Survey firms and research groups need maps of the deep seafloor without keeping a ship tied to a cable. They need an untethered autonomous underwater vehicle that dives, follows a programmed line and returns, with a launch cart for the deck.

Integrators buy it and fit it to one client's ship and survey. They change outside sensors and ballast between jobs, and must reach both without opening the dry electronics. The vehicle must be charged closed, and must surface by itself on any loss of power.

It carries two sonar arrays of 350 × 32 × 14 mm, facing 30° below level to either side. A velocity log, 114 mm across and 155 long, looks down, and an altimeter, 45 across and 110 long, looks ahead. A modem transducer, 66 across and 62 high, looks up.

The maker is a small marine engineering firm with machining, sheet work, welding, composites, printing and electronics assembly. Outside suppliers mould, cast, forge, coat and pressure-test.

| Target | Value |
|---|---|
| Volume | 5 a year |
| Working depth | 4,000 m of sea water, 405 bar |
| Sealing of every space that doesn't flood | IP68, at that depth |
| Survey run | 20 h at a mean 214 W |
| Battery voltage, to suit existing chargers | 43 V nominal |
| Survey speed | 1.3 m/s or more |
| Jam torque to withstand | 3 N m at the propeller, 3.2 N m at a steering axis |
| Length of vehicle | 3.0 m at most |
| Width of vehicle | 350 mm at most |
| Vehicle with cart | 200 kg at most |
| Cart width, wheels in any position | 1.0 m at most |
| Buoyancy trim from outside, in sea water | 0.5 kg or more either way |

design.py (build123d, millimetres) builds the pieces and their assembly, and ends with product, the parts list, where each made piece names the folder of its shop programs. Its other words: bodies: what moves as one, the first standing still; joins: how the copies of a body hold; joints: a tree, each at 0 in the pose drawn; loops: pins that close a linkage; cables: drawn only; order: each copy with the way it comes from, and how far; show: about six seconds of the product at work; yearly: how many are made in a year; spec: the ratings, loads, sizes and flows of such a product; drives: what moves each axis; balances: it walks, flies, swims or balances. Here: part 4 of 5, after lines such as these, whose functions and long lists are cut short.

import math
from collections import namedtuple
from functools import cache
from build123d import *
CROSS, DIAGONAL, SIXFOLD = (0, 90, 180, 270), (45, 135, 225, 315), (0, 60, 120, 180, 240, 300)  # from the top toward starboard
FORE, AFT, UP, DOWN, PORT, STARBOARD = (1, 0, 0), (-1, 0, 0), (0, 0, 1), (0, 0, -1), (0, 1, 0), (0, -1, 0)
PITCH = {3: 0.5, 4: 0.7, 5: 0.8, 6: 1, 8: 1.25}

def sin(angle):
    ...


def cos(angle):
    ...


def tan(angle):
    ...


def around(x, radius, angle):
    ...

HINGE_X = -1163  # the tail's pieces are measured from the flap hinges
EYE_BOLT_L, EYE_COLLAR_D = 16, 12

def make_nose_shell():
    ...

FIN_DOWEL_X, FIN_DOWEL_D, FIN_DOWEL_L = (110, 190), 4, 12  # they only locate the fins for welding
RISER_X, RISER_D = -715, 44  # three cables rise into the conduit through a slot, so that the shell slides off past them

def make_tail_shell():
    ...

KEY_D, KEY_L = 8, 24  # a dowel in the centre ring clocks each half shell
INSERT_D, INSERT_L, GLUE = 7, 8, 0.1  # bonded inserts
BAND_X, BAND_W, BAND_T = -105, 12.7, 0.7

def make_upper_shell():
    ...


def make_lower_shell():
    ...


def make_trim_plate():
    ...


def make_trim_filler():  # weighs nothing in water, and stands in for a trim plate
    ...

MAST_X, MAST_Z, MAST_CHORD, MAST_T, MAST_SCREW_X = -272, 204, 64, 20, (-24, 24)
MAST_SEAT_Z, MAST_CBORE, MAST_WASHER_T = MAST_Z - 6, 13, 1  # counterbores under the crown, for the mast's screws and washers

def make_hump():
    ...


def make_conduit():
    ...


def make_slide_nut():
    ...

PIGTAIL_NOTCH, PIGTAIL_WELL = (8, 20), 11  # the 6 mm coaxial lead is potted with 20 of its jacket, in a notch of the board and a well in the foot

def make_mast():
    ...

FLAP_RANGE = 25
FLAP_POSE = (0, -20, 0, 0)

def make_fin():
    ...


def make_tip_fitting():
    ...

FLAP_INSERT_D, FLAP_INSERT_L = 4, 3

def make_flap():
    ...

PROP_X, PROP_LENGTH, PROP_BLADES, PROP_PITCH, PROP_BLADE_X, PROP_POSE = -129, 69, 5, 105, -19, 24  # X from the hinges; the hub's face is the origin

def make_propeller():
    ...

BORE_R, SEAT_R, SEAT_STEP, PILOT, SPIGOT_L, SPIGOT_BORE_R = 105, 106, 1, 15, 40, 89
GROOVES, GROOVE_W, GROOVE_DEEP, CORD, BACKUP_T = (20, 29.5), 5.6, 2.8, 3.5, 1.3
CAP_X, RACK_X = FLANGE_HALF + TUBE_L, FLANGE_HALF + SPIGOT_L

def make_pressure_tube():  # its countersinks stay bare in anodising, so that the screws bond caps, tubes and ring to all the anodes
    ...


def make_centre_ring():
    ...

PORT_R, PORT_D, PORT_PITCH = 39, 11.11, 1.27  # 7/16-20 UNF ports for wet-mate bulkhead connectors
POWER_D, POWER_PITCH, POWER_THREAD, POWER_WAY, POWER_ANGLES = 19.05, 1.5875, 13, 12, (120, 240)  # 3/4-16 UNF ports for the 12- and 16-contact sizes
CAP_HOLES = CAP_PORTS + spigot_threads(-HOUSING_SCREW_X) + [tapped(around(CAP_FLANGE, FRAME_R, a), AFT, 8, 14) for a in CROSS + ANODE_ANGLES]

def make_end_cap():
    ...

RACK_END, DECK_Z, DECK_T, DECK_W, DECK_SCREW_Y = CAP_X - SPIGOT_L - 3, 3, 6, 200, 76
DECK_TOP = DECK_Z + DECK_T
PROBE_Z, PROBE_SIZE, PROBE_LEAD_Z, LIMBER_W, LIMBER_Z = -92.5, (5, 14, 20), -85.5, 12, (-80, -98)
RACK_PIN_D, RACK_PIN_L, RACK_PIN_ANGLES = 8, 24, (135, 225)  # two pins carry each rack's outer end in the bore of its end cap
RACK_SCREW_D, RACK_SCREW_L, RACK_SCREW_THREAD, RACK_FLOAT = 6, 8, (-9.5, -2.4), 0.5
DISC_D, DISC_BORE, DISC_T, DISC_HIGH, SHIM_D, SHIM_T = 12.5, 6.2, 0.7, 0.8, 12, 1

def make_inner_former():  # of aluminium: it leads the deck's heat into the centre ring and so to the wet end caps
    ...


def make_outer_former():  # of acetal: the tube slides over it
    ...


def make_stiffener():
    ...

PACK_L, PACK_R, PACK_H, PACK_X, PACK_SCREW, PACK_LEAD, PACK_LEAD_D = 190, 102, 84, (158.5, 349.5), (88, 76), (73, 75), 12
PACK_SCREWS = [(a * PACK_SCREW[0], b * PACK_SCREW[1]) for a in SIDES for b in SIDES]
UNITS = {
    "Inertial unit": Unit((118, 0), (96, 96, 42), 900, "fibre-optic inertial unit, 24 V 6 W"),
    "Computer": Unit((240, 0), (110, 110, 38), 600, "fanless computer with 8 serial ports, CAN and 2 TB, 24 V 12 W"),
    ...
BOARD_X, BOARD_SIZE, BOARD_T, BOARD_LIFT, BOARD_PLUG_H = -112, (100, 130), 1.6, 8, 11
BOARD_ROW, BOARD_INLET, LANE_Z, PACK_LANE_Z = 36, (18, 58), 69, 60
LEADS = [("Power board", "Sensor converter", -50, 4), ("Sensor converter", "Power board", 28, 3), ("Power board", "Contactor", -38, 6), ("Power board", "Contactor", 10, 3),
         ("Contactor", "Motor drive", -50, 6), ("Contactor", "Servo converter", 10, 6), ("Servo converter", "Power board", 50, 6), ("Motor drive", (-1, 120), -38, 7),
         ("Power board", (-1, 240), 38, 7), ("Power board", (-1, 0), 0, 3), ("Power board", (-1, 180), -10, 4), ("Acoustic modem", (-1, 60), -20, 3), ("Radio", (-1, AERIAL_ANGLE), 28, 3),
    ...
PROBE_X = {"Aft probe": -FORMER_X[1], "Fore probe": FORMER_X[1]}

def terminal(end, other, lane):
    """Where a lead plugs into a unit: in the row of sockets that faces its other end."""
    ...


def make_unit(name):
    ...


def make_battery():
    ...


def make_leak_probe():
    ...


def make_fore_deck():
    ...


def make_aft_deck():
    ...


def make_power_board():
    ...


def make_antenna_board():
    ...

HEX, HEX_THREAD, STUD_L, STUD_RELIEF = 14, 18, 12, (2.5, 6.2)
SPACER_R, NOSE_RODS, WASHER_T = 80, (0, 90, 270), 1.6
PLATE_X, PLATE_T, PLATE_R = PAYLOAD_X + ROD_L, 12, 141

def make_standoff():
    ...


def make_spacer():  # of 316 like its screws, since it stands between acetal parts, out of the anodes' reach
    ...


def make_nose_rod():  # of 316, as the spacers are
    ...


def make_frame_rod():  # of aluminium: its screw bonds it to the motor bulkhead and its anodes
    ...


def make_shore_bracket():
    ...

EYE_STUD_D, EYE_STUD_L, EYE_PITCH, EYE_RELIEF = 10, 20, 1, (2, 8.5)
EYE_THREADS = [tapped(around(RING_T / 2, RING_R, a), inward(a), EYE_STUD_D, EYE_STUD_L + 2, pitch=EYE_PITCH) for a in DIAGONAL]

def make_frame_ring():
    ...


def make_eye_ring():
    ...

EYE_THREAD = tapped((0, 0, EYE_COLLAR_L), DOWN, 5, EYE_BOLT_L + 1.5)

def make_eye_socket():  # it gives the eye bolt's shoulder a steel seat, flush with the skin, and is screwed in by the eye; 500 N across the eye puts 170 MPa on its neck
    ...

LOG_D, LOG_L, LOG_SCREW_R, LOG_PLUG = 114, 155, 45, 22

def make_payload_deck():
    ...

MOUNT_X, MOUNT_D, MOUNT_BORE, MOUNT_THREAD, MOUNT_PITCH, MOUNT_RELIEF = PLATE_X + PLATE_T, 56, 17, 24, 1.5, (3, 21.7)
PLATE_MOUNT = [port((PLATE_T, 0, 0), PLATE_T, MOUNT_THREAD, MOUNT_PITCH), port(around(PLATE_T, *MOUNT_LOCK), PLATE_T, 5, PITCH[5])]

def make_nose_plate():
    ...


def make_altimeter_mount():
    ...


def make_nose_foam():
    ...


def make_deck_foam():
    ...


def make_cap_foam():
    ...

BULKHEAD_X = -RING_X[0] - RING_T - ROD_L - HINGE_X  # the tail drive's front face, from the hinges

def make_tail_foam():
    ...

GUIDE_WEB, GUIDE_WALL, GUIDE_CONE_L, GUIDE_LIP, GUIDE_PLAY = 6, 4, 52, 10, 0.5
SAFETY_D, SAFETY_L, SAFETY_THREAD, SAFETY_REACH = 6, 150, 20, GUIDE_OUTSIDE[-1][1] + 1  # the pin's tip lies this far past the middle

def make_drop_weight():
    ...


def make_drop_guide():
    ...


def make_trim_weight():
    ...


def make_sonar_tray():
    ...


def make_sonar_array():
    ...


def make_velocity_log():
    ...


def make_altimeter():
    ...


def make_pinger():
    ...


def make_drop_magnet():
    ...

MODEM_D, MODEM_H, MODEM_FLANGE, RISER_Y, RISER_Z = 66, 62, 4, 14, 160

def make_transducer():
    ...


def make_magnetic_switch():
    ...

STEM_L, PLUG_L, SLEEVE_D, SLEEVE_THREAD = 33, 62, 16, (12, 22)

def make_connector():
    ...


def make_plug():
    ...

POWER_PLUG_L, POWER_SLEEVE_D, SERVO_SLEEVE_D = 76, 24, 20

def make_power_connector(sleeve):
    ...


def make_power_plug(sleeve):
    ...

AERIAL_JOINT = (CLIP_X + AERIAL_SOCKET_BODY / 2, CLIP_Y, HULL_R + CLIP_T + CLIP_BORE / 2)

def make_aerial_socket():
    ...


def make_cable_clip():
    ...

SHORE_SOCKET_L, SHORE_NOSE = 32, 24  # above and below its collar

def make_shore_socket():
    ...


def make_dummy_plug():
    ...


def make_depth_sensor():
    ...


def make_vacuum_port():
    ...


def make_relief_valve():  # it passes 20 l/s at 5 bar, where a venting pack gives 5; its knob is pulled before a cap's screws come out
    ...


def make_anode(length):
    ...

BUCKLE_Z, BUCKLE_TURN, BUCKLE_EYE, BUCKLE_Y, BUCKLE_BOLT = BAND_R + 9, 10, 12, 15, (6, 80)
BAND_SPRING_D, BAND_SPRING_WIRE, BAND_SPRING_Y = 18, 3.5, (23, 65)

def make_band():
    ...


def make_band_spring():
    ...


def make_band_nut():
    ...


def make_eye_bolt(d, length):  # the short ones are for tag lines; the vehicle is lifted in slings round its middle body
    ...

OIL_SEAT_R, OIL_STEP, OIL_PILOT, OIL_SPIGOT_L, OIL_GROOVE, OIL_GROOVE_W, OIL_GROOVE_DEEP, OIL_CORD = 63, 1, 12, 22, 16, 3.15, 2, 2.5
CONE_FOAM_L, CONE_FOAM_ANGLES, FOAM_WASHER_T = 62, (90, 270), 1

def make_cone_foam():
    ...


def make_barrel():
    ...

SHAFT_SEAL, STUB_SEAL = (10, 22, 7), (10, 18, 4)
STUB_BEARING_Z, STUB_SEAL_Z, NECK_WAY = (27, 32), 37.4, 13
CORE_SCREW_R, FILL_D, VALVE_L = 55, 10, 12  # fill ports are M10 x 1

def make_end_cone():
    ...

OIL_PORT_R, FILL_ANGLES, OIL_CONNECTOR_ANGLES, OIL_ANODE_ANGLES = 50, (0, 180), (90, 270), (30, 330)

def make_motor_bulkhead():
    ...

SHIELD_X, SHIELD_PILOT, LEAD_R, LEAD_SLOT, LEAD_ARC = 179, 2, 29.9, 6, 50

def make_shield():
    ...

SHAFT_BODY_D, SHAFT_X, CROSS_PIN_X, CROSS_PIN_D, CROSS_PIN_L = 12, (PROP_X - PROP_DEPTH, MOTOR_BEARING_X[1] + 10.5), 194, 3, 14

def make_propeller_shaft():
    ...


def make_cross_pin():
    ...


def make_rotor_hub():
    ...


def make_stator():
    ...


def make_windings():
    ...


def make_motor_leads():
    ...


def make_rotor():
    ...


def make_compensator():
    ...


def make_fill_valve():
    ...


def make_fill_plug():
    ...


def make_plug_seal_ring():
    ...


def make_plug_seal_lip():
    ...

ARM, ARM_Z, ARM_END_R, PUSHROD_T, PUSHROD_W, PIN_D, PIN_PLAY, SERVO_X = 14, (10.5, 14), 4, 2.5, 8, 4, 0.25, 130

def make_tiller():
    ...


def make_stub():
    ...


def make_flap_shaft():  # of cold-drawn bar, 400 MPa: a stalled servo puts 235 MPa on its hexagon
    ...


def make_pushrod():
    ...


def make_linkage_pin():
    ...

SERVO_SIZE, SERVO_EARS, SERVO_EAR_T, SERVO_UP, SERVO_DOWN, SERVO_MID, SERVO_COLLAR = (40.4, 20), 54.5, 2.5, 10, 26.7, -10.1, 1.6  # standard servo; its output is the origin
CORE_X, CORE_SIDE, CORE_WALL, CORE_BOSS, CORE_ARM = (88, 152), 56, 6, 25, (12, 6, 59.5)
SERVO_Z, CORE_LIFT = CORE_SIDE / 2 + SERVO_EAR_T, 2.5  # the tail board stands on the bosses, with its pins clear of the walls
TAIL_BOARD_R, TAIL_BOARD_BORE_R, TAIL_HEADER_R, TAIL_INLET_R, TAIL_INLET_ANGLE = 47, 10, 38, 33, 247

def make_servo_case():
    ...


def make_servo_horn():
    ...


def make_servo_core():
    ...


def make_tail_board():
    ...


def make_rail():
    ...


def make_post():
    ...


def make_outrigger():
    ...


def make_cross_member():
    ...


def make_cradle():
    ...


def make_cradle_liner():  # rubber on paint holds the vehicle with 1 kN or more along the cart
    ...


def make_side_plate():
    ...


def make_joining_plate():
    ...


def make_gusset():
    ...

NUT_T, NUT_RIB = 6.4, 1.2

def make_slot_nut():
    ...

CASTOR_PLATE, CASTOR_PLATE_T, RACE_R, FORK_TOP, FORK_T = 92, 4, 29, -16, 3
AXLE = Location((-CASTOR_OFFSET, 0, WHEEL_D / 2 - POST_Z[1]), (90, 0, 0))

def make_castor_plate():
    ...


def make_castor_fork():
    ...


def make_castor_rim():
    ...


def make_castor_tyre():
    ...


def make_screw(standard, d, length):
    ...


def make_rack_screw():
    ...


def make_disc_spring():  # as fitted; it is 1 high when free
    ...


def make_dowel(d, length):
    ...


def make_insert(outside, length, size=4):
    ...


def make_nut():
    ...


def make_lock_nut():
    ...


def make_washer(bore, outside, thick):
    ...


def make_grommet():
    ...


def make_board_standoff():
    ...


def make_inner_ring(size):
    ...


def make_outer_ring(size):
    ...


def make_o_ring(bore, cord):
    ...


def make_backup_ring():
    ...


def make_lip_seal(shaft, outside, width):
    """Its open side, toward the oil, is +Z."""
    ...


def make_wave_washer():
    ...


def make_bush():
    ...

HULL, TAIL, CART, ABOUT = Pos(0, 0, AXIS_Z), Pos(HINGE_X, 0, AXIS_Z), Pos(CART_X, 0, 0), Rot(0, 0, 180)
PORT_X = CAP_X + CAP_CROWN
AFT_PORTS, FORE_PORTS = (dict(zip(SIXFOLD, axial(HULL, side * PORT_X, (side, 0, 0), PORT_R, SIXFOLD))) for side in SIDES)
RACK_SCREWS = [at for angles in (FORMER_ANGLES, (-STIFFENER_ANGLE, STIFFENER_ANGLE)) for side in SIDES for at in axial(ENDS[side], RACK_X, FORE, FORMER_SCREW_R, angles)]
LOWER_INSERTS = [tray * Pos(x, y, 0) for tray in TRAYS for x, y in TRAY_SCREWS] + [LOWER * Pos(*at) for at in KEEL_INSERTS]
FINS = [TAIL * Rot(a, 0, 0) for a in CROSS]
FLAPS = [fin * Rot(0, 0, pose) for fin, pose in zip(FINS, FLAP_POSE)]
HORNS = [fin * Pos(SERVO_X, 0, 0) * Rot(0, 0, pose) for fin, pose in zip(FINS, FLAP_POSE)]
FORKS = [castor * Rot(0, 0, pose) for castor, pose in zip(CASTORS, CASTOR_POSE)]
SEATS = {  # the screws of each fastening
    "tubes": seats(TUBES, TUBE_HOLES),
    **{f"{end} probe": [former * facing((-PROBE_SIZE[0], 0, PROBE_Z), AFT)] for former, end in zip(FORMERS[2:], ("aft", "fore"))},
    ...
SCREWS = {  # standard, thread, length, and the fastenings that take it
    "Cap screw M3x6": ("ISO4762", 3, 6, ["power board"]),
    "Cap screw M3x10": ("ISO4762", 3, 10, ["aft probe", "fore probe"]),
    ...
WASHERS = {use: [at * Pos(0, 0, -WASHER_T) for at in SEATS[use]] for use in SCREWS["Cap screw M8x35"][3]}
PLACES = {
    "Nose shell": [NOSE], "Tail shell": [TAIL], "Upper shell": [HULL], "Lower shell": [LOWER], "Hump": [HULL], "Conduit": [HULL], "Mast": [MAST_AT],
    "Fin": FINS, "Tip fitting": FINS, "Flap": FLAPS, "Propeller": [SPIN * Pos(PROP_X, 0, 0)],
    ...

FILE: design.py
if __name__ == "__main__":
    assembly = Compound(children=[
        *[at * make_nose_shell() for at in PLACES["Nose shell"]],  # Nose shell
        *[at * make_tail_shell() for at in PLACES["Tail shell"]],  # Tail shell
        *[at * make_upper_shell() for at in PLACES["Upper shell"]],  # Upper shell
        *[at * make_lower_shell() for at in PLACES["Lower shell"]],  # Lower shell
        *[at * make_hump() for at in PLACES["Hump"]],  # Hump
        *[at * make_conduit() for at in PLACES["Conduit"]],  # Conduit
        *[at * make_mast() for at in PLACES["Mast"]],  # Mast
        *[at * make_fin() for at in PLACES["Fin"]],  # Fin
        *[at * make_tip_fitting() for at in PLACES["Tip fitting"]],  # Tip fitting
        *[at * make_flap() for at in PLACES["Flap"]],  # Flap
        *[at * make_propeller() for at in PLACES["Propeller"]],  # Propeller
        *[at * make_band() for at in PLACES["Band"]],  # Band
        *[at * make_band_spring() for at in PLACES["Band spring"]],  # Band spring
        *[at * make_band_nut() for at in PLACES["Band nut"]],  # Band nut
        *[at * make_eye_bolt(5, EYE_BOLT_L) for at in PLACES["Eye bolt"]],  # Eye bolt
        *[at * make_eye_socket() for at in PLACES["Eye socket"]],  # Eye socket
        *[at * make_trim_plate() for at in PLACES["Trim plate"]],  # Trim plate
        *[at * make_trim_filler() for at in PLACES["Trim filler"]],  # Trim filler
        *[at * make_pressure_tube() for at in PLACES["Pressure tube"]],  # Pressure tube
        *[at * make_centre_ring() for at in PLACES["Centre ring"]],  # Centre ring
        *[at * make_end_cap() for at in PLACES["End cap"]],  # End cap
        *[at * make_o_ring(2 * (SEAT_R - 3), CORD) for at in PLACES["Housing O-ring"]],  # Housing O-ring
        *[at * make_backup_ring() for at in PLACES["Backup ring"]],  # Backup ring
        *[at * make_dowel(KEY_D, KEY_L) for at in PLACES["Key dowel"]],  # Key dowel
        *[at * make_connector() for at in PLACES["Connector"]],  # Connector
        *[at * make_plug() for at in PLACES["Plug"]],  # Plug
        *[at * make_connector() for at in PLACES["Two-way connector"]],  # Two-way connector
        *[at * make_plug() for at in PLACES["Two-way plug"]],  # Two-way plug
        *[at * make_connector() for at in PLACES["Four-way connector"]],  # Four-way connector
        *[at * make_plug() for at in PLACES["Four-way plug"]],  # Four-way plug
        *[at * make_power_connector(POWER_SLEEVE_D) for at in PLACES["Power connector"]],  # Power connector
        *[at * make_power_plug(POWER_SLEEVE_D) for at in PLACES["Power plug"]],  # Power plug
        *[at * make_power_connector(SERVO_SLEEVE_D) for at in PLACES["Servo connector"]],  # Servo connector
        *[at * make_power_plug(SERVO_SLEEVE_D) for at in PLACES["Servo plug"]],  # Servo plug
        *[at * make_connector() for at in PLACES["Aerial connector"]],  # Aerial connector
        *[at * make_plug() for at in PLACES["Aerial plug"]],  # Aerial plug
        *[at * make_aerial_socket() for at in PLACES["Aerial socket"]],  # Aerial socket
        *[at * make_cable_clip() for at in PLACES["Cable clip"]],  # Cable clip
        *[at * make_depth_sensor() for at in PLACES["Depth sensor"]],  # Depth sensor
        *[at * make_vacuum_port() for at in PLACES["Vacuum port"]],  # Vacuum port
        *[at * make_relief_valve() for at in PLACES["Relief valve"]],  # Relief valve
        *[at * make_anode(45) for at in PLACES["Anode"]],  # Anode
        *[at * make_anode(25) for at in PLACES["Ring anode"]],  # Ring anode
        *[at * make_inner_former() for at in PLACES["Inner former"]],  # Inner former
        *[at * make_outer_former() for at in PLACES["Outer former"]],  # Outer former
        *[at * make_stiffener() for at in PLACES["Stiffener"]],  # Stiffener
        *[at * make_dowel(RACK_PIN_D, RACK_PIN_L) for at in PLACES["Rack pin"]],  # Rack pin
        *[at * make_rack_screw() for at in PLACES["Rack screw"]],  # Rack screw
        *[at * make_disc_spring() for at in PLACES["Disc spring"]],  # Disc spring
        *[at * make_washer(RACK_SCREW_D + 0.1, SHIM_D, SHIM_T) for at in PLACES["Shim ring"]],  # Shim ring
        *[at * make_aft_deck() for at in PLACES["Aft deck"]],  # Aft deck
        *[at * make_fore_deck() for at in PLACES["Fore deck"]],  # Fore deck
        *[at * make_battery() for at in PLACES["Battery"]],  # Battery
        *[at * make_unit("Inertial unit") for at in PLACES["Inertial unit"]],  # Inertial unit
        *[at * make_unit("Computer") for at in PLACES["Computer"]],  # Computer
        *[at * make_unit("Sonar processor") for at in PLACES["Sonar processor"]],  # Sonar processor
        *[at * make_unit("Sensor converter") for at in PLACES["Sensor converter"]],  # Sensor converter
        *[at * make_unit("Contactor") for at in PLACES["Contactor"]],  # Contactor
        *[at * make_unit("Servo converter") for at in PLACES["Servo converter"]],  # Servo converter
        *[at * make_unit("Motor drive") for at in PLACES["Motor drive"]],  # Motor drive
        *[at * make_unit("Acoustic modem") for at in PLACES["Acoustic modem"]],  # Acoustic modem
        *[at * make_unit("Radio") for at in PLACES["Radio"]],  # Radio
        *[at * make_power_board() for at in PLACES["Power board"]],  # Power board
        *[at * make_board_standoff() for at in PLACES["Board standoff"]],  # Board standoff
        *[at * make_leak_probe() for at in PLACES["Leak probe"]],  # Leak probe
        *[at * make_grommet() for at in PLACES["Grommet"]],  # Grommet
        *[at * make_antenna_board() for at in PLACES["Antenna board"]],  # Antenna board
        *[at * make_standoff() for at in PLACES["Standoff"]],  # Standoff
        *[at * make_frame_ring() for at in PLACES["Frame ring"]],  # Frame ring
        *[at * make_eye_ring() for at in PLACES["Eye ring"]],  # Eye ring
        *[at * make_washer(8.4, 16, WASHER_T) for at in PLACES["Washer"]],  # Washer
        *[at * make_washer(4.3, 12, MAST_WASHER_T) for at in PLACES["Mast washer"]],  # Mast washer
        *[at * make_washer(5.3, 10, FOAM_WASHER_T) for at in PLACES["Foam washer"]],  # Foam washer
        *[at * make_shore_bracket() for at in PLACES["Shore bracket"]],  # Shore bracket
        *[at * make_shore_socket() for at in PLACES["Shore socket"]],  # Shore socket
        *[at * make_dummy_plug() for at in PLACES["Dummy plug"]],  # Dummy plug
        *[at * make_spacer() for at in PLACES["Spacer"]],  # Spacer
        *[at * make_nose_rod() for at in PLACES["Nose rod"]],  # Nose rod
        *[at * make_frame_rod() for at in PLACES["Frame rod"]],  # Frame rod
        *[at * make_payload_deck() for at in PLACES["Payload deck"]],  # Payload deck
        *[at * make_nose_plate() for at in PLACES["Nose plate"]],  # Nose plate
        *[at * make_altimeter_mount() for at in PLACES["Altimeter mount"]],  # Altimeter mount
        *[at * make_nose_foam() for at in PLACES["Nose foam"]],  # Nose foam
        *[at * make_deck_foam() for at in PLACES["Deck foam"]],  # Deck foam
        *[at * make_tail_foam() for at in PLACES["Tail foam"]],  # Tail foam
        *[at * make_cap_foam() for at in PLACES["Cap foam"]],  # Cap foam
        *[at * make_cone_foam() for at in PLACES["Cone foam"]],  # Cone foam
        *[at * make_altimeter() for at in PLACES["Altimeter"]],  # Altimeter
        *[at * make_velocity_log() for at in PLACES["Velocity log"]],  # Velocity log
        *[at * make_pinger() for at in PLACES["Pinger"]],  # Pinger
        *[at * make_drop_magnet() for at in PLACES["Drop magnet"]],  # Drop magnet
        *[at * make_drop_guide() for at in PLACES["Drop guide"]],  # Drop guide
        *[at * make_drop_weight() for at in PLACES["Drop weight"]],  # Drop weight
        *[at * make_eye_bolt(SAFETY_D, SAFETY_L) for at in PLACES["Safety pin"]],  # Safety pin
        *[at * make_trim_weight() for at in PLACES["Trim weight"]],  # Trim weight
        *[at * make_sonar_tray() for at in PLACES["Sonar tray"]],  # Sonar tray
        *[at * make_sonar_array() for at in PLACES["Sonar array"]],  # Sonar array
        *[at * make_transducer() for at in PLACES["Transducer"]],  # Transducer
        *[at * make_magnetic_switch() for at in PLACES["Magnetic switch"]],  # Magnetic switch
        *[at * make_insert(INSERT_D, INSERT_L) for at in PLACES["Bonded insert"]],  # Bonded insert
        *[at * make_slide_nut() for at in PLACES["Slide nut"]],  # Slide nut
        *[at * make_insert(FLAP_INSERT_D, FLAP_INSERT_L, 3) for at in PLACES["Flap insert"]],  # Flap insert
        *[at * make_nut() for at in PLACES["Nut"]],  # Nut
        *[at * make_dowel(FIN_DOWEL_D, FIN_DOWEL_L) for at in PLACES["Fin dowel"]],  # Fin dowel
        *[at * make_end_cone() for at in PLACES["End cone"]],  # End cone
        *[at * make_barrel() for at in PLACES["Barrel"]],  # Barrel
        *[at * make_motor_bulkhead() for at in PLACES["Motor bulkhead"]],  # Motor bulkhead
        *[at * make_shield() for at in PLACES["Shield"]],  # Shield
        *[at * make_servo_core() for at in PLACES["Servo core"]],  # Servo core
        *[at * make_tail_board() for at in PLACES["Tail board"]],  # Tail board
        *[at * make_o_ring(2 * (OIL_SEAT_R - OIL_GROOVE_DEEP), OIL_CORD) for at in PLACES["Oil O-ring"]],  # Oil O-ring
        *[at * make_compensator() for at in PLACES["Compensator"]],  # Compensator
        *[at * make_fill_valve() for at in PLACES["Fill valve"]],  # Fill valve
        *[at * make_fill_plug() for at in PLACES["Fill plug"]],  # Fill plug
        *[at * make_plug_seal_ring() for at in PLACES["Plug seal ring"]],  # Plug seal ring
        *[at * make_plug_seal_lip() for at in PLACES["Plug seal lip"]],  # Plug seal lip
        *[at * make_stator() for at in PLACES["Stator"]],  # Stator
        *[at * make_windings() for at in PLACES["Windings"]],  # Windings
        *[at * make_motor_leads() for at in PLACES["Motor leads"]],  # Motor leads
        *[at * make_rotor() for at in PLACES["Rotor"]],  # Rotor
        *[at * make_rotor_hub() for at in PLACES["Rotor hub"]],  # Rotor hub
        *[at * make_propeller_shaft() for at in PLACES["Propeller shaft"]],  # Propeller shaft
        *[at * make_cross_pin() for at in PLACES["Cross pin"]],  # Cross pin
        *[at * make_inner_ring("6000") for at in PLACES["Motor bearing inner"]],  # Motor bearing inner
        *[at * make_outer_ring("6000") for at in PLACES["Motor bearing outer"]],  # Motor bearing outer
        *[at * make_wave_washer() for at in PLACES["Wave washer"]],  # Wave washer
        *[at * make_inner_ring("6900") for at in PLACES["Tail bearing inner"]],  # Tail bearing inner
        *[at * make_outer_ring("6900") for at in PLACES["Tail bearing outer"]],  # Tail bearing outer
        *[at * make_lip_seal(*SHAFT_SEAL) for at in PLACES["Shaft seal"]],  # Shaft seal
        *[at * make_stub() for at in PLACES["Stub"]],  # Stub
        *[at * make_tiller() for at in PLACES["Tiller"]],  # Tiller
        *[at * make_flap_shaft() for at in PLACES["Flap shaft"]],  # Flap shaft
        *[at * make_inner_ring("688") for at in PLACES["Stub bearing inner"]],  # Stub bearing inner
        *[at * make_outer_ring("688") for at in PLACES["Stub bearing outer"]],  # Stub bearing outer
        *[at * make_lip_seal(*STUB_SEAL) for at in PLACES["Stub seal"]],  # Stub seal
        *[at * make_bush() for at in PLACES["Bush"]],  # Bush
        *[at * make_pushrod() for at in PLACES["Pushrod"]],  # Pushrod
        *[at * make_linkage_pin() for at in PLACES["Linkage pin"]],  # Linkage pin
        *[at * make_servo_case() for at in PLACES["Servo case"]],  # Servo case
        *[at * make_servo_horn() for at in PLACES["Servo horn"]],  # Servo horn
        *[at * make_rail() for at in PLACES["Rail"]],  # Rail
        *[at * make_post() for at in PLACES["Post"]],  # Post
        *[at * make_outrigger() for at in PLACES["Outrigger"]],  # Outrigger
        *[at * make_cross_member() for at in PLACES["Cross member"]],  # Cross member
        *[at * make_cradle() for at in PLACES["Cradle"]],  # Cradle
        *[at * make_cradle_liner() for at in PLACES["Cradle liner"]],  # Cradle liner
        *[at * make_side_plate() for at in PLACES["Side plate"]],  # Side plate
        *[at * make_joining_plate() for at in PLACES["Joining plate"]],  # Joining plate
        *[at * make_gusset() for at in PLACES["Gusset"]],  # Gusset
        *[at * make_slot_nut() for at in PLACES["Slot nut"]],  # Slot nut
        *[at * make_lock_nut() for at in PLACES["Lock nut"]],  # Lock nut
        *[at * make_castor_plate() for at in PLACES["Castor plate"]],  # Castor plate
        *[at * make_castor_fork() for at in PLACES["Castor fork"]],  # Castor fork
        *[at * make_castor_rim() for at in PLACES["Castor rim"]],  # Castor rim
        *[at * make_castor_tyre() for at in PLACES["Castor tyre"]],  # Castor tyre
        *[at * make_screw(*SCREWS["Cap screw M3x6"][:3]) for at in PLACES["Cap screw M3x6"]],  # Cap screw M3x6
        *[at * make_screw(*SCREWS["Cap screw M3x10"][:3]) for at in PLACES["Cap screw M3x10"]],  # Cap screw M3x10
        *[at * make_screw(*SCREWS["Cap screw M3x16"][:3]) for at in PLACES["Cap screw M3x16"]],  # Cap screw M3x16
        *[at * make_screw(*SCREWS["Cap screw M4x8"][:3]) for at in PLACES["Cap screw M4x8"]],  # Cap screw M4x8
        *[at * make_screw(*SCREWS["Cap screw M4x12"][:3]) for at in PLACES["Cap screw M4x12"]],  # Cap screw M4x12
        *[at * make_screw(*SCREWS["Cap screw M4x16"][:3]) for at in PLACES["Cap screw M4x16"]],  # Cap screw M4x16
        *[at * make_screw(*SCREWS["Cap screw M4x20"][:3]) for at in PLACES["Cap screw M4x20"]],  # Cap screw M4x20
        *[at * make_screw(*SCREWS["Cap screw M4x25"][:3]) for at in PLACES["Cap screw M4x25"]],  # Cap screw M4x25
        *[at * make_screw(*SCREWS["Cap screw M4x30"][:3]) for at in PLACES["Cap screw M4x30"]],  # Cap screw M4x30
        *[at * make_screw(*SCREWS["Cap screw M5x8"][:3]) for at in PLACES["Cap screw M5x8"]],  # Cap screw M5x8
        *[at * make_screw(*SCREWS["Cap screw M5x10"][:3]) for at in PLACES["Cap screw M5x10"]],  # Cap screw M5x10
        *[at * make_screw(*SCREWS["Cap screw M5x16"][:3]) for at in PLACES["Cap screw M5x16"]],  # Cap screw M5x16
        *[at * make_screw(*SCREWS["Cap screw M5x35"][:3]) for at in PLACES["Cap screw M5x35"]],  # Cap screw M5x35
        *[at * make_screw(*SCREWS["Cap screw M5x70"][:3]) for at in PLACES["Cap screw M5x70"]],  # Cap screw M5x70
        *[at * make_screw(*SCREWS["Cap screw M8x25"][:3]) for at in PLACES["Cap screw M8x25"]],  # Cap screw M8x25
        *[at * make_screw(*SCREWS["Cap screw M8x35"][:3]) for at in PLACES["Cap screw M8x35"]],  # Cap screw M8x35
        *[at * make_screw(*SCREWS["Sunk screw M3x14"][:3]) for at in PLACES["Sunk screw M3x14"]],  # Sunk screw M3x14
        *[at * make_screw(*SCREWS["Sunk screw M4x10"][:3]) for at in PLACES["Sunk screw M4x10"]],  # Sunk screw M4x10
        *[at * make_screw(*SCREWS["Sunk screw M4x12"][:3]) for at in PLACES["Sunk screw M4x12"]],  # Sunk screw M4x12
        *[at * make_screw(*SCREWS["Sunk screw M5x14"][:3]) for at in PLACES["Sunk screw M5x14"]],  # Sunk screw M5x14
        *[at * make_screw(*SCREWS["Sunk screw M5x20"][:3]) for at in PLACES["Sunk screw M5x20"]],  # Sunk screw M5x20
        *[at * make_screw(*SCREWS["Sunk screw M5x25"][:3]) for at in PLACES["Sunk screw M5x25"]],  # Sunk screw M5x25
        *[at * make_screw(*SCREWS["Sunk screw M6x20"][:3]) for at in PLACES["Sunk screw M6x20"]],  # Sunk screw M6x20
        *[at * make_screw(*SCREWS["Sunk screw M8x25"][:3]) for at in PLACES["Sunk screw M8x25"]],  # Sunk screw M8x25
        *[at * make_screw(*SCREWS["Sunk screw M8x35"][:3]) for at in PLACES["Sunk screw M8x35"]],  # Sunk screw M8x35
        *[at * make_screw(*SCREWS["Set screw M3x3"][:3]) for at in PLACES["Set screw M3x3"]],  # Set screw M3x3
        *[at * make_screw(*SCREWS["Set screw M4x4"][:3]) for at in PLACES["Set screw M4x4"]],  # Set screw M4x4
        *[at * make_screw(*SCREWS["Set screw M5x12"][:3]) for at in PLACES["Set screw M5x12"]],  # Set screw M5x12
        *[at * make_screw(*SCREWS["Keel screw"][:3]) for at in PLACES["Keel screw"]],  # Keel screw
        *[at * make_screw(*SCREWS["Short tapping screw"][:3]) for at in PLACES["Short tapping screw"]],  # Short tapping screw
        *[at * make_screw(*SCREWS["Mast screw"][:3]) for at in PLACES["Mast screw"]],  # Mast screw
        *[at * make_screw(*SCREWS["Plate screw"][:3]) for at in PLACES["Plate screw"]],  # Plate screw
        *[at * make_screw(*SCREWS["Post screw"][:3]) for at in PLACES["Post screw"]],  # Post screw
        *[at * make_screw(*SCREWS["Gusset screw"][:3]) for at in PLACES["Gusset screw"]],  # Gusset screw
        *[at * make_screw(*SCREWS["Cradle screw"][:3]) for at in PLACES["Cradle screw"]],  # Cradle screw
        *[at * make_screw(*SCREWS["Castor bolt"][:3]) for at in PLACES["Castor bolt"]],  # Castor bolt
    ])


# ---------------------------------------------------------------- Product

def copies(name, *numbers):
    return [f"{name}-{n}" for n in numbers or range(1, len(PLACES[name]) + 1)]


def named(name, places):
    return [copy for copy, at in zip(copies(name), PLACES[name]) if any(at is place for place in places)]


def place(copy):
    name, number = copy.rsplit("-", 1)
    return PLACES[name][int(number) - 1]


def listed(vector):
    return [round(v, 4) + 0 for v in vector]


def heading(at, way=UP):
    return listed((at * Pos(*way)).position - at.position)


def put(what, way, travel):
    return [{"put": [what] if what[0] == "@" else copies(what) if isinstance(what, str) else what, "from": list(way), "travel": travel}]


def start(*what):
    return [{"put": list(what)}]


def lined_up(what, travel, way=UP):
    """Steps that bring each copy in along a way of its own frame; those that come from one side go together."""
    sides = {}
    for copy in copies(what) if isinstance(what, str) else what:
        sides.setdefault(tuple(heading(place(copy), way)), []).append(copy)
    return [step for side, those in sides.items() for step in put(those, side, travel)]


def driven(*uses, beyond=0.5):
    return [step for use in uses for name, (_, d, length, taken) in SCREWS.items() if use in taken for step in lined_up(named(name, SEATS[use]), length + beyond)]


def tucked(aside, *uses, beyond=0.5):
    """Screws that are brought in from one side, then driven; aside gives that side from a screw's place."""
    return [{"put": [copy], "path": [[v * step["travel"] for v in step["from"]], aside(place(copy))]} for step in driven(*uses, beyond=beyond) for copy in step["put"]]


def outboard(at):
    return [0, math.copysign(200, at.position.Y), 0]


def over_washers(use, aside=None):
    return lined_up(named("Washer", WASHERS[use]), 5) + (tucked(aside, use) if aside else driven(use))


def group(name, *steps):
    return [{"group": name, "steps": [step for some in steps for step in some]}]


def joined(these, those, how):
    return [[a, b, how] for a, b in zip(these, those * len(these))]


def thread(male, d, start, end, pitch=None):
    return {"male": male, "d": d, "pitch": pitch or PITCH[d], "from": list(start), "to": list(end)}


def stud(d, low, high=0, pitch=None, male=True):
    return thread(male, d, (0, 0, high), (0, 0, low), pitch)


def planned(holes):
    return [thread(False, h.tap, h.at, listed(Vector(h.at) + Vector(h.along) * h.thread), h.pitch) for h in holes if h.tap]


def made(material, finish, **more):
    return {"material": material, "finish": finish, **more}


def bought(name, material, finish, grams, *threads, **more):
    return {"bought": name, "material": material, "finish": finish, "grams": grams, **({"threads": list(threads)} if threads else {}), **more}


def cable(d, finish, corners, frame=HULL):
    """Straight runs between corners, bent at a little over three diameters."""
    points = [(frame * Pos(*corner)).position for corner in corners]
    ways = [(b - a).normalized() for a, b in zip(points, points[1:])]
    through = [(points[0], ways[0])]
    for corner, before, after in zip(points[1:], ways, ways[1:]):
        reach = 3.2 * d * tan(before.get_angle(after) / 2)
        through += [(corner - before * reach, before), (corner + after * reach, after)]
    return {"d": d, "finish": finish, "through": [["hull", listed(at), listed(way)] for at, way in [*through, (points[-1], ways[-1])]]}


def service_loop(side, angle, lane, layer):
    """Half a turn or more inside an end cap, so that the cap can be drawn 140 off and unplugged."""
    x, turns = side * (CAP_X - 28 + 8 * layer), range(60, angle or 360, 60) if angle in (0, 180, 240, 300) else range(300, angle, -60)
    return [(x, lane, LANE_Z), *(around(x, 54, a) for a in turns), *(around(at, PORT_R, angle) for at in (x, side * (PORT_X - STEM_L)))]


def lead(a, b, lane, d):
    begin = terminal(a, b, lane)
    if b in PROBE_X:  # down past the rack's end, and back through the former
        x = math.copysign(RACK_END + 8, PROBE_X[b])
        rest = [(x, lane, LANE_Z), (x, 0, PROBE_LEAD_Z), (PROBE_X[b], 0, PROBE_LEAD_Z)]
    elif isinstance(b, str):
        end = terminal(b, a, lane)
        rest = [(end[0], lane, LANE_Z), end]
    else:
        rest = service_loop(*b, lane, [row for row in LEADS if row[1][0] == b[0]].index((a, b, lane, d)))
    return cable(d, "red plastic" if d > 3 else "grey plastic", [begin, (begin[0], lane, LANE_Z), *rest])

def battery_lead(side, at):
    """2 x 1.5 mm2, and a pair for the pack's thermistor."""
    x, y, z = (at * Pos(*PACK_LEAD, -2)).position
    inlet, lane = BOARD_X + side * BOARD_INLET[0], math.copysign(BOARD_INLET[1], y)
    return cable(5, "red plastic", [(x, y, z), (x, y, PACK_LANE_Z - abs(y - lane)), (x, lane, PACK_LANE_Z), (inlet, lane, PACK_LANE_Z), (inlet, lane, DECK_TOP + BOARD_LIFT + BOARD_T + BOARD_PLUG_H)])


def from_plug(side, angle, reach):
    return [around(side * x, PORT_R, angle) for x in (PORT_X + (POWER_PLUG_L if angle in POWER_ANGLES else PLUG_L), reach)]


def riser(angle, y, *rest):
    return cable(6, RUBBER, [*from_plug(-1, angle, -RISER_X), *[(RISER_X, y, 50)] * bool(y), (RISER_X, y, RISER_Z), *rest])


def mast_lead():
    (x, y, z), turn, lane = AERIAL_JOINT, BAND_X - 35, 42
    loop = [(x + PLUG_L, y, z), (MAST_X, y, z), (MAST_X + 40, lane, RISER_Z), (turn, lane, RISER_Z), (turn, 0, z), (MAST_X, 0, z)]
    return cable(6, RUBBER, [*loop, (MAST_X, 0, MAST_Z + PIGTAIL_NOTCH[1])])


def drive_cable(angle, to):
    """12 x 0.75 mm2. It makes one turn inside the tail foam, so that it can be plugged in before the drive goes on."""
    coil = [around(-732 - 13 * k, OIL_PORT_R + 6 * (k < 6), angle + (to + 360 - angle) * k / 6) for k in range(1, 7)]
    return cable(10, RUBBER, [*from_plug(-1, angle, 732), *coil, around(HINGE_X + BULKHEAD_X + POWER_PLUG_L, OIL_PORT_R, to)])


def tail_board_lead(colour, aside):
    """4 x 0.75 mm2. It runs a quarter of the way round the motor and back, so that it can be plugged in before the motor goes in."""
    out, back, turns, r = BULKHEAD_X - STEM_L - 14, SHIELD_X - 5, range(OIL_CONNECTOR_ANGLES[1], 361, 30), OIL_PORT_R + aside
    return cable(3.5, f"{colour} plastic", [around(BULKHEAD_X - STEM_L, r, turns[0]), *(around(out, r, a) for a in turns), *(around(back, r, a) for a in reversed(turns)),
                                            *(around(x, TAIL_INLET_R + aside, TAIL_INLET_ANGLE) for x in (back, CORE_X[1] + 9))], TAIL)


def motor_lead(d, begin, *angles):
    return cable(d, "red plastic", [around(begin, LEAD_R, angles[0]), *(around(SHIELD_X - 6, LEAD_R, a) for a in angles[:-1]),
                                    *(around(x, OIL_PORT_R, angles[-1]) for x in (SHIELD_X - 6, BULKHEAD_X - STEM_L))], TAIL)


def servo_lead(fin, colour, y):
    out, turn = SERVO_Z + SERVO_DOWN - 4, CORE_X[1] + 16
    return cable(1.3, f"{colour} plastic", [(SERVO_X - SERVO_MID, y, out), (turn, y, out), (turn, y, TAIL_HEADER_R), (CORE_X[1] + 10, y, TAIL_HEADER_R)], fin)


YELLOW, RUBBER, STAINLESS, ANODISED, HARD_ANODISED, ACETAL = "#e8b414", "black rubber", "stainless steel", "aluminium", "dark grey anodised aluminium", "white plastic"
AL_6061, AL_7075, AL_6063, STEEL_316, POM = "aluminium 6061-T6", "aluminium 7075-T6", "aluminium 6063-T6", "stainless steel 316", "acetal (POM)"
MADE = {
    **{name: made("HDPE", f"{YELLOW} plastic") for name in ("Nose shell", "Tail shell", "Hump", "Conduit", "Fin")},
    **{name: made("foam", f"{YELLOW} paint") for name in ("Upper shell", "Lower shell")},
    **{name: made("foam", "#d8d0b4 plastic") for name in ("Nose foam", "Deck foam", "Tail foam", "Cap foam", "Cone foam")},
    "Mast": made("PETG", "translucent #d8d8c0 plastic"), "Tip fitting": made("PA12", "black plastic"), "Flap": made("PA12", "#e8602c paint"),
    "Propeller": made("PA12", "#d4d4cc plastic"), "Servo core": made("PA12", "white plastic"),
    "Pressure tube": made(AL_7075, HARD_ANODISED), "Centre ring": made(AL_7075, HARD_ANODISED),
    "End cap": made(AL_7075, HARD_ANODISED, threads=planned(CAP_HOLES)), "Standoff": made(AL_6061, ANODISED, threads=[stud(8, -STUD_L, -STUD_RELIEF[0])]),
    **{name: made(POM, ACETAL) for name in ("Outer former", "Frame ring", "Payload deck", "Shore bracket", "Drop guide", "Slide nut")},
    "Eye ring": made(POM, ACETAL, threads=planned(EYE_THREADS)),
    "Eye socket": made(STEEL_316, STAINLESS, threads=[stud(EYE_STUD_D, -EYE_STUD_L, -EYE_RELIEF[0], EYE_PITCH), *planned([EYE_THREAD])]),
    "Nose plate": made(POM, ACETAL, threads=planned(PLATE_MOUNT)),
    "Altimeter mount": made(POM, ACETAL, threads=[thread(True, MOUNT_THREAD, (-PLATE_T, 0, 0), (-MOUNT_RELIEF[0], 0, 0), MOUNT_PITCH)]),
    **{name: made(AL_6061, ANODISED) for name in ("Fore deck", "Aft deck", "Inner former", "Stiffener", "Frame rod", "Shield", "Rotor hub", "Side plate", "Joining plate")},
    **{name: made(AL_6061, "black anodised aluminium") for name in ("End cone", "Barrel", "Motor bulkhead")},
    **{name: made(STEEL_316, STAINLESS) for name in ("Propeller shaft", "Stub", "Flap shaft", "Trim weight", "Trim plate", "Spacer", "Nose rod")},
    **{name: made(AL_6063, ANODISED) for name in ("Rail", "Post", "Outrigger", "Cross member")},
    "Sonar tray": made("PVC", "grey plastic"), "Tiller": made(AL_7075, ANODISED), "Drop weight": made("mild steel S235", "zinc steel"),
    "Trim filler": made("PP", f"{YELLOW} plastic"), "Cradle liner": made("rubber EPDM", "#b0483c rubber"),
    "Cradle": made("phenolic laminate", "#9a6440 plastic"), "Pushrod": made("phosphor bronze", "bronze"),
    "Power board": made("FR4", "green"), "Tail board": made("FR4", "green"), "Antenna board": made("FR4", "white"),
}
MOTOR_NAME = "frameless torque motor 70 x 18, bore 40, 1.25 N m, Hall sensors"
SERVO_NAME = "pressure-tolerant servo for oil at 600 bar, standard size 65 g, 3.2 N m, magnetic sensor, one-wire bus with angle read-back, stall cut-out, with 14 mm metal horn"
CASTOR_NAME, PORT_THREAD = "swivel castor 145 x 44 with side brake, plate 92 x 92, 120 kg", stud(PORT_D, -STEM_L, 0, PORT_PITCH)
SEAL_NAME = "bonded seal M10, 10.7 x 16 x 1.5, nitrile, 400 bar"
BOUGHT = {
    **{name: {"bought": f"{standard} {'M' * (standard != 'TAPPING')}{d}x{length}", "material": STEEL_316, "finish": STAINLESS} for name, (standard, d, length, _) in SCREWS.items()},
    **{name: {"bought": f"ISO7380 M8x{SCREWS[name][2]}", "finish": "blackened steel"} for name in ("Plate screw", "Post screw")},
    **{name: bought(unit.bought, "aluminium", "black anodised aluminium", unit.grams) for name, unit in UNITS.items()},
    **{f"{name} bearing {ring}": {"bought": f"BEARING {size}"} for name, size in (("Motor", "6000"), ("Tail", "6900"), ("Stub", "688")) for ring in ("inner", "outer")},
    "Battery": bought("lithium-ion pack 12S5P, 43 V 25 Ah 15 A, half round for a 210 mm tube, with protection board and thermistor", "cells in an ABS case", "blue plastic", 4900,
                      *(thread(False, 5, (x, y, 0), (x, y, -10)) for x, y in PACK_SCREWS)),
    "Leak probe": bought("leak probe, two electrodes under a sponge", "ABS", "blue plastic", 3),
    "Board standoff": bought("male-female hexagon standoff M3 x 8 + 5, 5.5 across flats, brass", "brass", "brass", 1.6, stud(3, -5), stud(3, 2, BOARD_LIFT, male=False)),
    # Both O-rings are drawn as they sit, stretched 2 % onto their grooves; they then pass the screw holes with 0.3 and 0.5 to spare
    "Housing O-ring": {"bought": f"ORING 202x{CORD}", "material": "rubber NBR"}, "Oil O-ring": {"bought": f"ORING 120x{OIL_CORD}", "material": "rubber NBR"},
    "Backup ring": bought("back-up ring 206.4 x 212 x 1.3, NBR 90", "rubber NBR", RUBBER, 3),
    "Key dowel": {"bought": f"ISO2338 {KEY_D}x{KEY_L}", "material": STEEL_316}, "Fin dowel": {"bought": f"ISO2338 {FIN_DOWEL_D}x{FIN_DOWEL_L}", "material": STEEL_316},
    "Rack pin": {"bought": f"ISO2338 {RACK_PIN_D}x{RACK_PIN_L}", "material": STEEL_316},
    "Cross pin": bought(f"slotted spring pin ISO 8752 {CROSS_PIN_D} x {CROSS_PIN_L}, heavy duty, 6.32 kN", "spring steel", "oiled spring steel", 0.46, flexible=True),
    "Rack screw": bought(f"shoulder screw {RACK_SCREW_D} x {RACK_SCREW_L}, M5, ISO 7379, 12.9", "alloy steel 12.9", "blackened steel", 5.5, stud(5, *RACK_SCREW_THREAD)),
    "Disc spring": bought("disc spring DIN 2093 A, 12.5 x 6.2 x 0.7, 660 N", "spring steel 51CrV4", "blackened steel", 0.51),
    "Shim ring": bought("shim ring DIN 988, 6 x 12 x 1", "spring steel", "bright steel", 0.66),
    "Flap insert": {"bought": f"INSERT M3x{FLAP_INSERT_L}"},
    "Nut": {"bought": "ISO4032 M3", "material": STEEL_316, "finish": STAINLESS}, "Washer": {"bought": "ISO7089 M8", "material": STEEL_316, "finish": STAINLESS},
    "Foam washer": {"bought": "ISO7089 M5", "material": STEEL_316, "finish": STAINLESS},
    "Lock nut": {"bought": "ISO7040 M8", "finish": "zinc steel"}, "Mast washer": bought("large washer ISO7093 M4, 12 x 1, 316", STEEL_316, STAINLESS, 0.8),
    "Grommet": bought("push-in rubber grommet for a 12 mm hole, 12 x 8, 6 mm panel", "rubber NBR", RUBBER, 0.9),
    "Bonded insert": bought("knurled bond-in insert M4, 7 x 8, 316", STEEL_316, STAINLESS, 1.6, stud(4, -INSERT_L, male=False)),
    **{name: bought(f"wet-mate bulkhead connector 7/16-20, {ways} contacts of 5 A, {min(5 * ways, 20)} A in all, 700 bar, with face O-ring and keyed {ways}-way inboard plug", "titanium grade 2", STAINLESS, 45,
                    PORT_THREAD, stud(SLEEVE_D, *SLEEVE_THREAD, 1.5)) for name, ways in (("Two-way connector", 2), ("Four-way connector", 4), ("Connector", 8))},
    **{name: bought(f"keyed wet-mate cable plug with locking sleeve, {ways} contacts, 700 bar", POM, f"{colour} plastic", 30, stud(SLEEVE_D, *SLEEVE_THREAD, 1.5, male=False))
       for name, ways, colour in (("Two-way plug", 2, "white"), ("Four-way plug", 4, "green"), ("Plug", 8, "red"))},
    **{name: bought(f"wet-mate bulkhead connector 3/4-16, {ways} contacts of 10 A, 60 A in all, 700 bar, M{sleeve} sleeve thread, with face O-ring and keyed {ways}-way inboard plug", "titanium grade 2", STAINLESS, 85,
                    stud(POWER_D, -POWER_THREAD, 0, POWER_PITCH), stud(sleeve, *SLEEVE_THREAD, 1.5)) for name, ways, sleeve in (("Power connector", 12, POWER_SLEEVE_D), ("Servo connector", 16, SERVO_SLEEVE_D))},
    **{name: bought(f"keyed wet-mate cable plug with M{sleeve} locking sleeve, {ways} contacts of 10 A, 700 bar", POM, f"{colour} plastic", grams, stud(sleeve, *SLEEVE_THREAD, 1.5, male=False))
       for name, ways, sleeve, colour, grams in (("Power plug", 12, POWER_SLEEVE_D, "red", 70), ("Servo plug", 16, SERVO_SLEEVE_D, "blue", 62))},
    "Aerial connector": bought("coaxial bulkhead connector 7/16-20, 50 ohm to 3 GHz, 700 bar, with face O-ring and SMA inboard", "titanium grade 2", STAINLESS, 45, PORT_THREAD, stud(SLEEVE_D, *SLEEVE_THREAD, 1.5)),
    "Aerial plug": bought("coaxial cable plug with locking sleeve, moulded on 6 mm lead, 50 ohm to 3 GHz, 700 bar", POM, "black plastic", 30, stud(SLEEVE_D, *SLEEVE_THREAD, 1.5, male=False)),
    "Aerial socket": bought("coaxial in-line socket, moulded on 6 mm lead, 50 ohm to 3 GHz, 700 bar", POM, "black plastic", 32, stud(SLEEVE_D, *SLEEVE_THREAD, 1.5)),
    "Cable clip": bought("nylon P-clip 22 mm, 12 wide, M4, black", "pa6", "black plastic", 2.05),
    "Shore socket": bought("wet-mate cable socket with collar, 8 contacts of 5 A, 20 A in all, 700 bar", "titanium grade 2", STAINLESS, 45, stud(SLEEVE_D, SHORE_NOSE, SHORE_NOSE + 10, 1.5)),
    "Dummy plug": bought("wet-mate dummy plug with locking sleeve, 700 bar", POM, "red plastic", 14, stud(SLEEVE_D, 0, 10, 1.5, male=False)),
    "Depth sensor": bought("pressure transducer 600 bar 0.01 %, 7/16-20, with face O-ring", "titanium grade 2", STAINLESS, 80, PORT_THREAD),
    "Vacuum port": bought("vacuum port with check valve and sealed cap, 7/16-20, 700 bar", "titanium grade 2", STAINLESS, 28, PORT_THREAD),
    "Relief valve": bought("pressure relief valve 7/16-20, opens at 0.7 bar, bore 6, with pull knob and face O-ring, 700 bar outside", "titanium grade 2", STAINLESS, 38, PORT_THREAD),
    "Anode": bought("zinc pencil anode 14 x 45, M8 stud", "zinc", "zinc", 54, stud(8, -STUD_L)),
    "Ring anode": bought("zinc pencil anode 14 x 25, M8 stud", "zinc", "zinc", 33, stud(8, -STUD_L)),
    "Band": bought("T-bolt band clamp 12.7 x 0.7 for 302 mm, with long M6 bolt and spring seat, 316", STEEL_316, STAINLESS, 115, thread(True, BUCKLE_BOLT[0], *((0, y, BUCKLE_Z) for y in (BAND_SPRING_Y[0], BUCKLE_BOLT[1]))), flexible=True),
    "Band spring": bought("compression spring 3.5 x 18 x 53, 8 active coils, ground ends, 54 N/mm, 316", STEEL_316, STAINLESS, 34),
    "Band nut": bought("flanged lock nut M6, flange 18, A4", STEEL_316, STAINLESS, 6, stud(BUCKLE_BOLT[0], 0, 8, male=False)),
    "Safety pin": bought(f"long eye bolt M{SAFETY_D} x {SAFETY_L}, stainless A4, with red streamer", STEEL_316, STAINLESS, 46, stud(SAFETY_D, -SAFETY_L, SAFETY_THREAD - SAFETY_L)),
    "Eye bolt": bought(f"eye bolt M5 x {EYE_BOLT_L}, stainless A4", STEEL_316, STAINLESS, 9, stud(5, -EYE_BOLT_L)),
    "Sonar array": bought("bathymetric sonar array 540 kHz, 350 x 32, urethane face, 6,000 m", "urethane and ceramic", "black plastic", 520),
    "Velocity log": bought("Doppler velocity log 600 kHz, 114 x 155, 24 V 3 W, 6,000 m", "titanium grade 2", "grey plastic", 3300,
                           *(thread(False, 5, *((LOG_SCREW_R * cos(a), LOG_SCREW_R * sin(a), z) for z in (0, -12))) for a in DIAGONAL)),
    "Altimeter": bought("sonar altimeter 200 kHz, 45 x 110, 24 V 2 W, 6,000 m", "titanium grade 2", "black plastic", 420),
    "Pinger": bought("locator pinger 37.5 kHz with its own cell, 6,000 m", "aluminium", "orange paint", 190, stud(8, -16, male=False)),
    "Drop magnet": bought("electric holding magnet 50 x 30, 24 V 3.5 W, 150 N while fed, with 0.2 brass shim against sticking, potted, 316 stud, 6,000 m", "steel", "zinc steel", 390, stud(8, GUIDE_WEB + STUD_L)),
    "Transducer": bought("acoustic modem transducer 25 kHz, 66 x 62, potted, 6,000 m", "urethane and ceramic", "black plastic", 480),
    "Magnetic switch": bought("latching magnetic switch 60 V 5 A, potted, 6,000 m", "epoxy", "black plastic", 18),
    "Compensator": bought("sprung rolling-diaphragm oil compensator, 120 ml, 0.2 bar, M10 x 1, with marked level rod and face O-ring", POM, "black plastic", 290, stud(FILL_D, -9, 0, 1)),
    "Fill valve": bought("flush oil fill valve M10 x 1 taper, ball check under a sealing cap, 316", STEEL_316, STAINLESS, 6, stud(FILL_D, -VALVE_L, 0, 1)),
    "Fill plug": bought("screw plug DIN908 M10x1, 316, hexagon socket 5", STEEL_316, STAINLESS, 8, stud(FILL_D, -8, 0, 1)),
    "Plug seal ring": bought(SEAL_NAME, STEEL_316, STAINLESS, 0.9), "Plug seal lip": bought(SEAL_NAME, "rubber NBR", RUBBER, 0.07),
    "Stator": bought(MOTOR_NAME, "laminated silicon steel", "steel", 160.6), "Windings": bought(MOTOR_NAME, "copper, potted", "copper", 110),
    "Motor leads": bought(MOTOR_NAME, "copper wire in ptfe, glass-epoxy board", "green", 2.9), "Rotor": bought(MOTOR_NAME, "steel ring with neodymium magnets", "nickel", 112.5),
    "Wave washer": bought("wave spring washer for bearing 6000, 25.6 x 21.4 x 0.3, 40 N", "spring steel", "bright steel", 0.4, flexible=True),
    "Shaft seal": bought("rotary shaft seal 10 x 22 x 7, type A, nbr", "rubber NBR", RUBBER, 4.6), "Stub seal": bought("rotary shaft seal 10 x 18 x 4, type A, nbr", "rubber NBR", RUBBER, 1.8),
    "Bush": bought("flanged plain bush 4 x 5.5 x 6, flange 9.5, plastic", "filled pa6 with solid lubricant", "dark grey plastic", 0.15),
    "Linkage pin": bought("low-head shoulder screw 4 x 3, M3, stainless", STEEL_316, STAINLESS, 0.9, stud(3, -3)),
    "Servo case": bought(SERVO_NAME, "pa6, glass-filled", "black plastic", 63.8),
    "Servo horn": bought(SERVO_NAME, "aluminium", "red anodised aluminium", 3.5, thread(False, 3, *((0, -ARM, SERVO_Z - z) for z in ARM_Z))),
    "Gusset": bought("inside corner gusset 38 x 38 x 34 for slot 8", AL_6063, ANODISED, 42),
    "Slot nut": bought("T-slot nut for profile, slot 8, M8, steel", "mild steel", "zinc steel", 11, stud(8, -NUT_T, NUT_RIB, male=False)),
    "Castor plate": bought(CASTOR_NAME, "steel", "zinc steel", 330), "Castor fork": bought(CASTOR_NAME, "steel", "zinc steel", 460),
    "Castor rim": bought(CASTOR_NAME, "steel", "zinc steel", 340), "Castor tyre": bought(CASTOR_NAME, "rubber", RUBBER, 380),
}

AXES = ("upper rudder", "starboard elevator", "lower rudder", "port elevator")  # in the order of CROSS
CASTOR_NAMES = ("aft starboard", "aft port", "fore starboard", "fore port")
BODIES = {"hull": [], "propeller": [copy for name in ("Propeller", "Cap screw M5x16", "Propeller shaft", "Rotor hub", "Rotor", "Cross pin", "Motor bearing inner", "Tail bearing inner") for copy in copies(name)]}
JOINTS, LOOPS = [{"name": "propeller", "type": "hinge", "on": "hull", "moves": "propeller", "at": listed((TAIL * Pos(PROP_X, 0, 0)).position), "axis": list(FORE)}], []
DRIVES = [{"joint": "propeller", "by": ["Stator-1", "Rotor-1"], "rated": 1.25, "peak": 3, "speed": 2150 * 6}]  # 2,150 rpm at 43 V; the drive is set to 20 A for 2 s, which two 10 A contacts carry for each phase


def hinge(name, on, at, **more):
    return {"name": name, "type": "hinge", "on": on, "moves": name, "at": listed(at.position), "axis": heading(at), **more}


for n, (axis, flap, horn, pose) in enumerate(zip(AXES, FLAPS, HORNS, FLAP_POSE), 1):
    BODIES[axis] = [f"{name}-{n}" for name in ("Flap", "Flap insert", "Flap shaft", "Stub", "Tiller", "Set screw M3x3", "Set screw M4x4", "Linkage pin")] + copies("Stub bearing inner", n, n + 4)
    BODIES[f"{axis} pushrod"], BODIES[f"{axis} horn"] = copies("Pushrod", n), [f"Servo horn-{n}", f"Linkage pin-{n + 4}"]
    JOINTS += [hinge(axis, "hull", flap * Pos(0, 0, STUB_BEARING_Z[1]), range=[-FLAP_RANGE - pose, FLAP_RANGE - pose]),
               hinge(f"{axis} pushrod", axis, flap * Pos(0, ARM, ARM_Z[1] + PUSHROD_T / 2)), hinge(f"{axis} horn", "hull", horn * Pos(0, 0, SERVO_Z - SERVO_UP - 1))]
    LOOPS.append({"between": [f"{axis} pushrod", f"{axis} horn"], "at": listed((horn * Pos(0, ARM, ARM_Z[1] + PUSHROD_T / 2)).position), "axis": heading(horn)})
    DRIVES.append({"joint": axis, "by": [f"Servo case-{n}", f"Servo horn-{n}"], "rated": 1.07, "peak": 3.2, "speed": 460})
for n, (corner, fork) in enumerate(zip(CASTOR_NAMES, FORKS), 1):
    BODIES[f"{corner} swivel"], BODIES[f"{corner} wheel"] = copies("Castor fork", n), [f"Castor rim-{n}", f"Castor tyre-{n}"]
    JOINTS += [hinge(f"{corner} swivel", "hull", fork * Pos(0, 0, FORK_TOP)), hinge(f"{corner} wheel", f"{corner} swivel", fork * AXLE)]

# Screws in metal go in with medium threadlocker, the propeller's and the linkage's above all; M8 screws on acetal are drawn to 2 kN only. Neither is listed
JOINS = [
    *joined(copies("Cradle liner"), copies("Cradle"), "glue"), *joined(copies("Cradle liner"), copies("Lower shell"), "rests"),
    *joined(["Upper shell-1", "Lower shell-1"], copies("Band"), "clamp"), ["Aerial socket-1", "Cable clip-1", "clamp"],
    *joined(copies("Key dowel"), copies("Centre ring"), "press"), *joined(copies("Rack pin"), sorted(2 * copies("Outer former")), "press"),
    *joined(named("Bonded insert", LOWER_INSERTS), copies("Lower shell"), "glue"), *joined(copies("Bonded insert")[len(LOWER_INSERTS):] + copies("Magnetic switch"), copies("Upper shell"), "glue"),
    *joined(copies("Sonar array"), copies("Sonar tray"), "glue"), ["Drop weight-1", "Drop magnet-1", "magnet"],
    ["Antenna board-1", "Mast-1", "glue"],  # its slot is poured full of clear epoxy, round the lead's jacket too; the epoxy isn't drawn
    *joined(copies("Fin"), copies("Tail shell"), "weld"), *joined(copies("Fin dowel"), sorted(2 * copies("Fin")), "press"),  # hot-air welds
    *joined(copies("Flap insert"), copies("Flap"), "press"),  # knurled and melted in
    *joined(copies("Bush"), copies("Tip fitting"), "press"),
    *joined(copies("Stub bearing outer") + copies("Tail bearing outer") + copies("Stub seal") + copies("Shaft seal"), copies("End cone"), "press"),
    *joined(copies("Motor bearing inner") + copies("Cross pin"), copies("Propeller shaft"), "press"),
    ["Stator-1", "Motor bulkhead-1", "glue"], ["Rotor-1", "Rotor hub-1", "glue"],
]


def bearing(name, n):
    return [f"{name} bearing {ring}-{n}" for ring in ("inner", "outer")]


def rack(end, side, n):
    units = [f"{name}-1" for name, unit in UNITS.items() if unit.at[0] * side > 0]
    pair = (2 * n - 1, 2 * n)
    former = group(f"{end} former", start(f"Outer former-{n}"), lined_up(copies("Rack pin", *pair), 20), lined_up([f"Leak probe-{n}"], 10, FORE), driven(f"{end} probe"))
    return former + group(f"{end} rack", start(f"{end.title()} deck-1"), put(copies("Stiffener", *pair), UP, 20), driven(f"{end} stiffeners"),
                          put(copies("Grommet", *pair), UP, 12), put(copies("Battery", *pair), DOWN, 90), driven(f"{end} batteries"),
                          put(f"@{end} former", DOWN, 120), driven(f"{end} deck, outer"), put(units, UP, 60), driven(f"{end} units"),
                          *[put("Board standoff", UP, 20), put("Power board", UP, 30), driven("power board")] * (side < 0))


def sealed(numbers, way):
    return put(copies("Backup ring", *numbers), way, 45) + put(copies("Housing O-ring", *numbers), way, 45)


def sprung(numbers):
    """Rack screws: each takes its disc springs and shim ring on the bench, and is driven with them."""
    steps = []
    for n in numbers:
        way = heading(RACK_SCREWS[n - 1])
        rings = [put([copy], listed(-Vector(way)), 20) for copy in (*copies("Disc spring", 2 * n - 1, 2 * n), f"Shim ring-{n}")]
        steps += group(f"rack screw {n}", start(f"Rack screw-{n}"), *rings) + put(f"@rack screw {n}", way, 20)
    return steps


def on_ports(kind, places):
    """The connectors or the plugs on these ports."""
    return [copy for name in PLACES if name.lower().split()[-1] == kind for copy in named(name, places)]


def radial(names, n, travel):
    return put(names, heading(FINS[n - 1]), travel)


FOUR = (1, 2, 3, 4)
HOUSING_ORDER = [
    rack("aft", -1, 1), rack("fore", 1, 2),
    group("aft cap", start("End cap-1"), sealed((5, 6), FORE), put(on_ports("connector", AFT_PORTS.values()) + ["Relief valve-1"], AFT, 40)),
    group("fore cap", start("End cap-2"), sealed((7, 8), AFT), put(on_ports("connector", FORE_PORTS.values()) + ["Vacuum port-1", "Depth sensor-1"], FORE, 40)),
    group("lower shell", start("Lower shell-1"), lined_up(named("Bonded insert", LOWER_INSERTS), 30), lined_up("Sonar tray", 40), driven("trays"), lined_up("Sonar array", 30),
          *(put(copies("Trim filler", n, n + 1), DOWN, 25) for n in (1, 3, 5)), put("Trim plate", DOWN, 25), driven("keel")),
    group("upper shell", start("Upper shell-1"), put(copies("Bonded insert")[len(LOWER_INSERTS):] + copies("Magnetic switch"), UP, 30), put("Transducer", UP, 20), driven("transducer")),
    start("Centre ring-1"), sealed((1, 2), AFT), sealed((3, 4), FORE), put(["Inner former-1"], AFT, 40), put(["Inner former-2"], FORE, 40), sprung(range(1, 9)),
    put("@aft rack", UP, 240), put("@fore rack", UP, 240), driven("aft deck, inner", "fore deck, inner"), sprung(range(9, 13)),
    put(["Pressure tube-1"], AFT, 500), put(["Pressure tube-2"], FORE, 500), put("@aft cap", AFT, 60), put("@fore cap", FORE, 60), driven("tubes"),
    lined_up(copies("Standoff") + copies("Anode")[:4], 20), lined_up("Cap foam", 110, FORE), lined_up(on_ports("plug", [*AFT_PORTS.values(), *FORE_PORTS.values()]), 20), lined_up("Key dowel", 20),
    put("@lower shell", DOWN, 160), put("@upper shell", UP, 160), [{"put": ["Band-1"], "in_place": "wound"}], lined_up("Band spring", 60), lined_up("Band nut", 20), lined_up("Ring anode", 50),
]
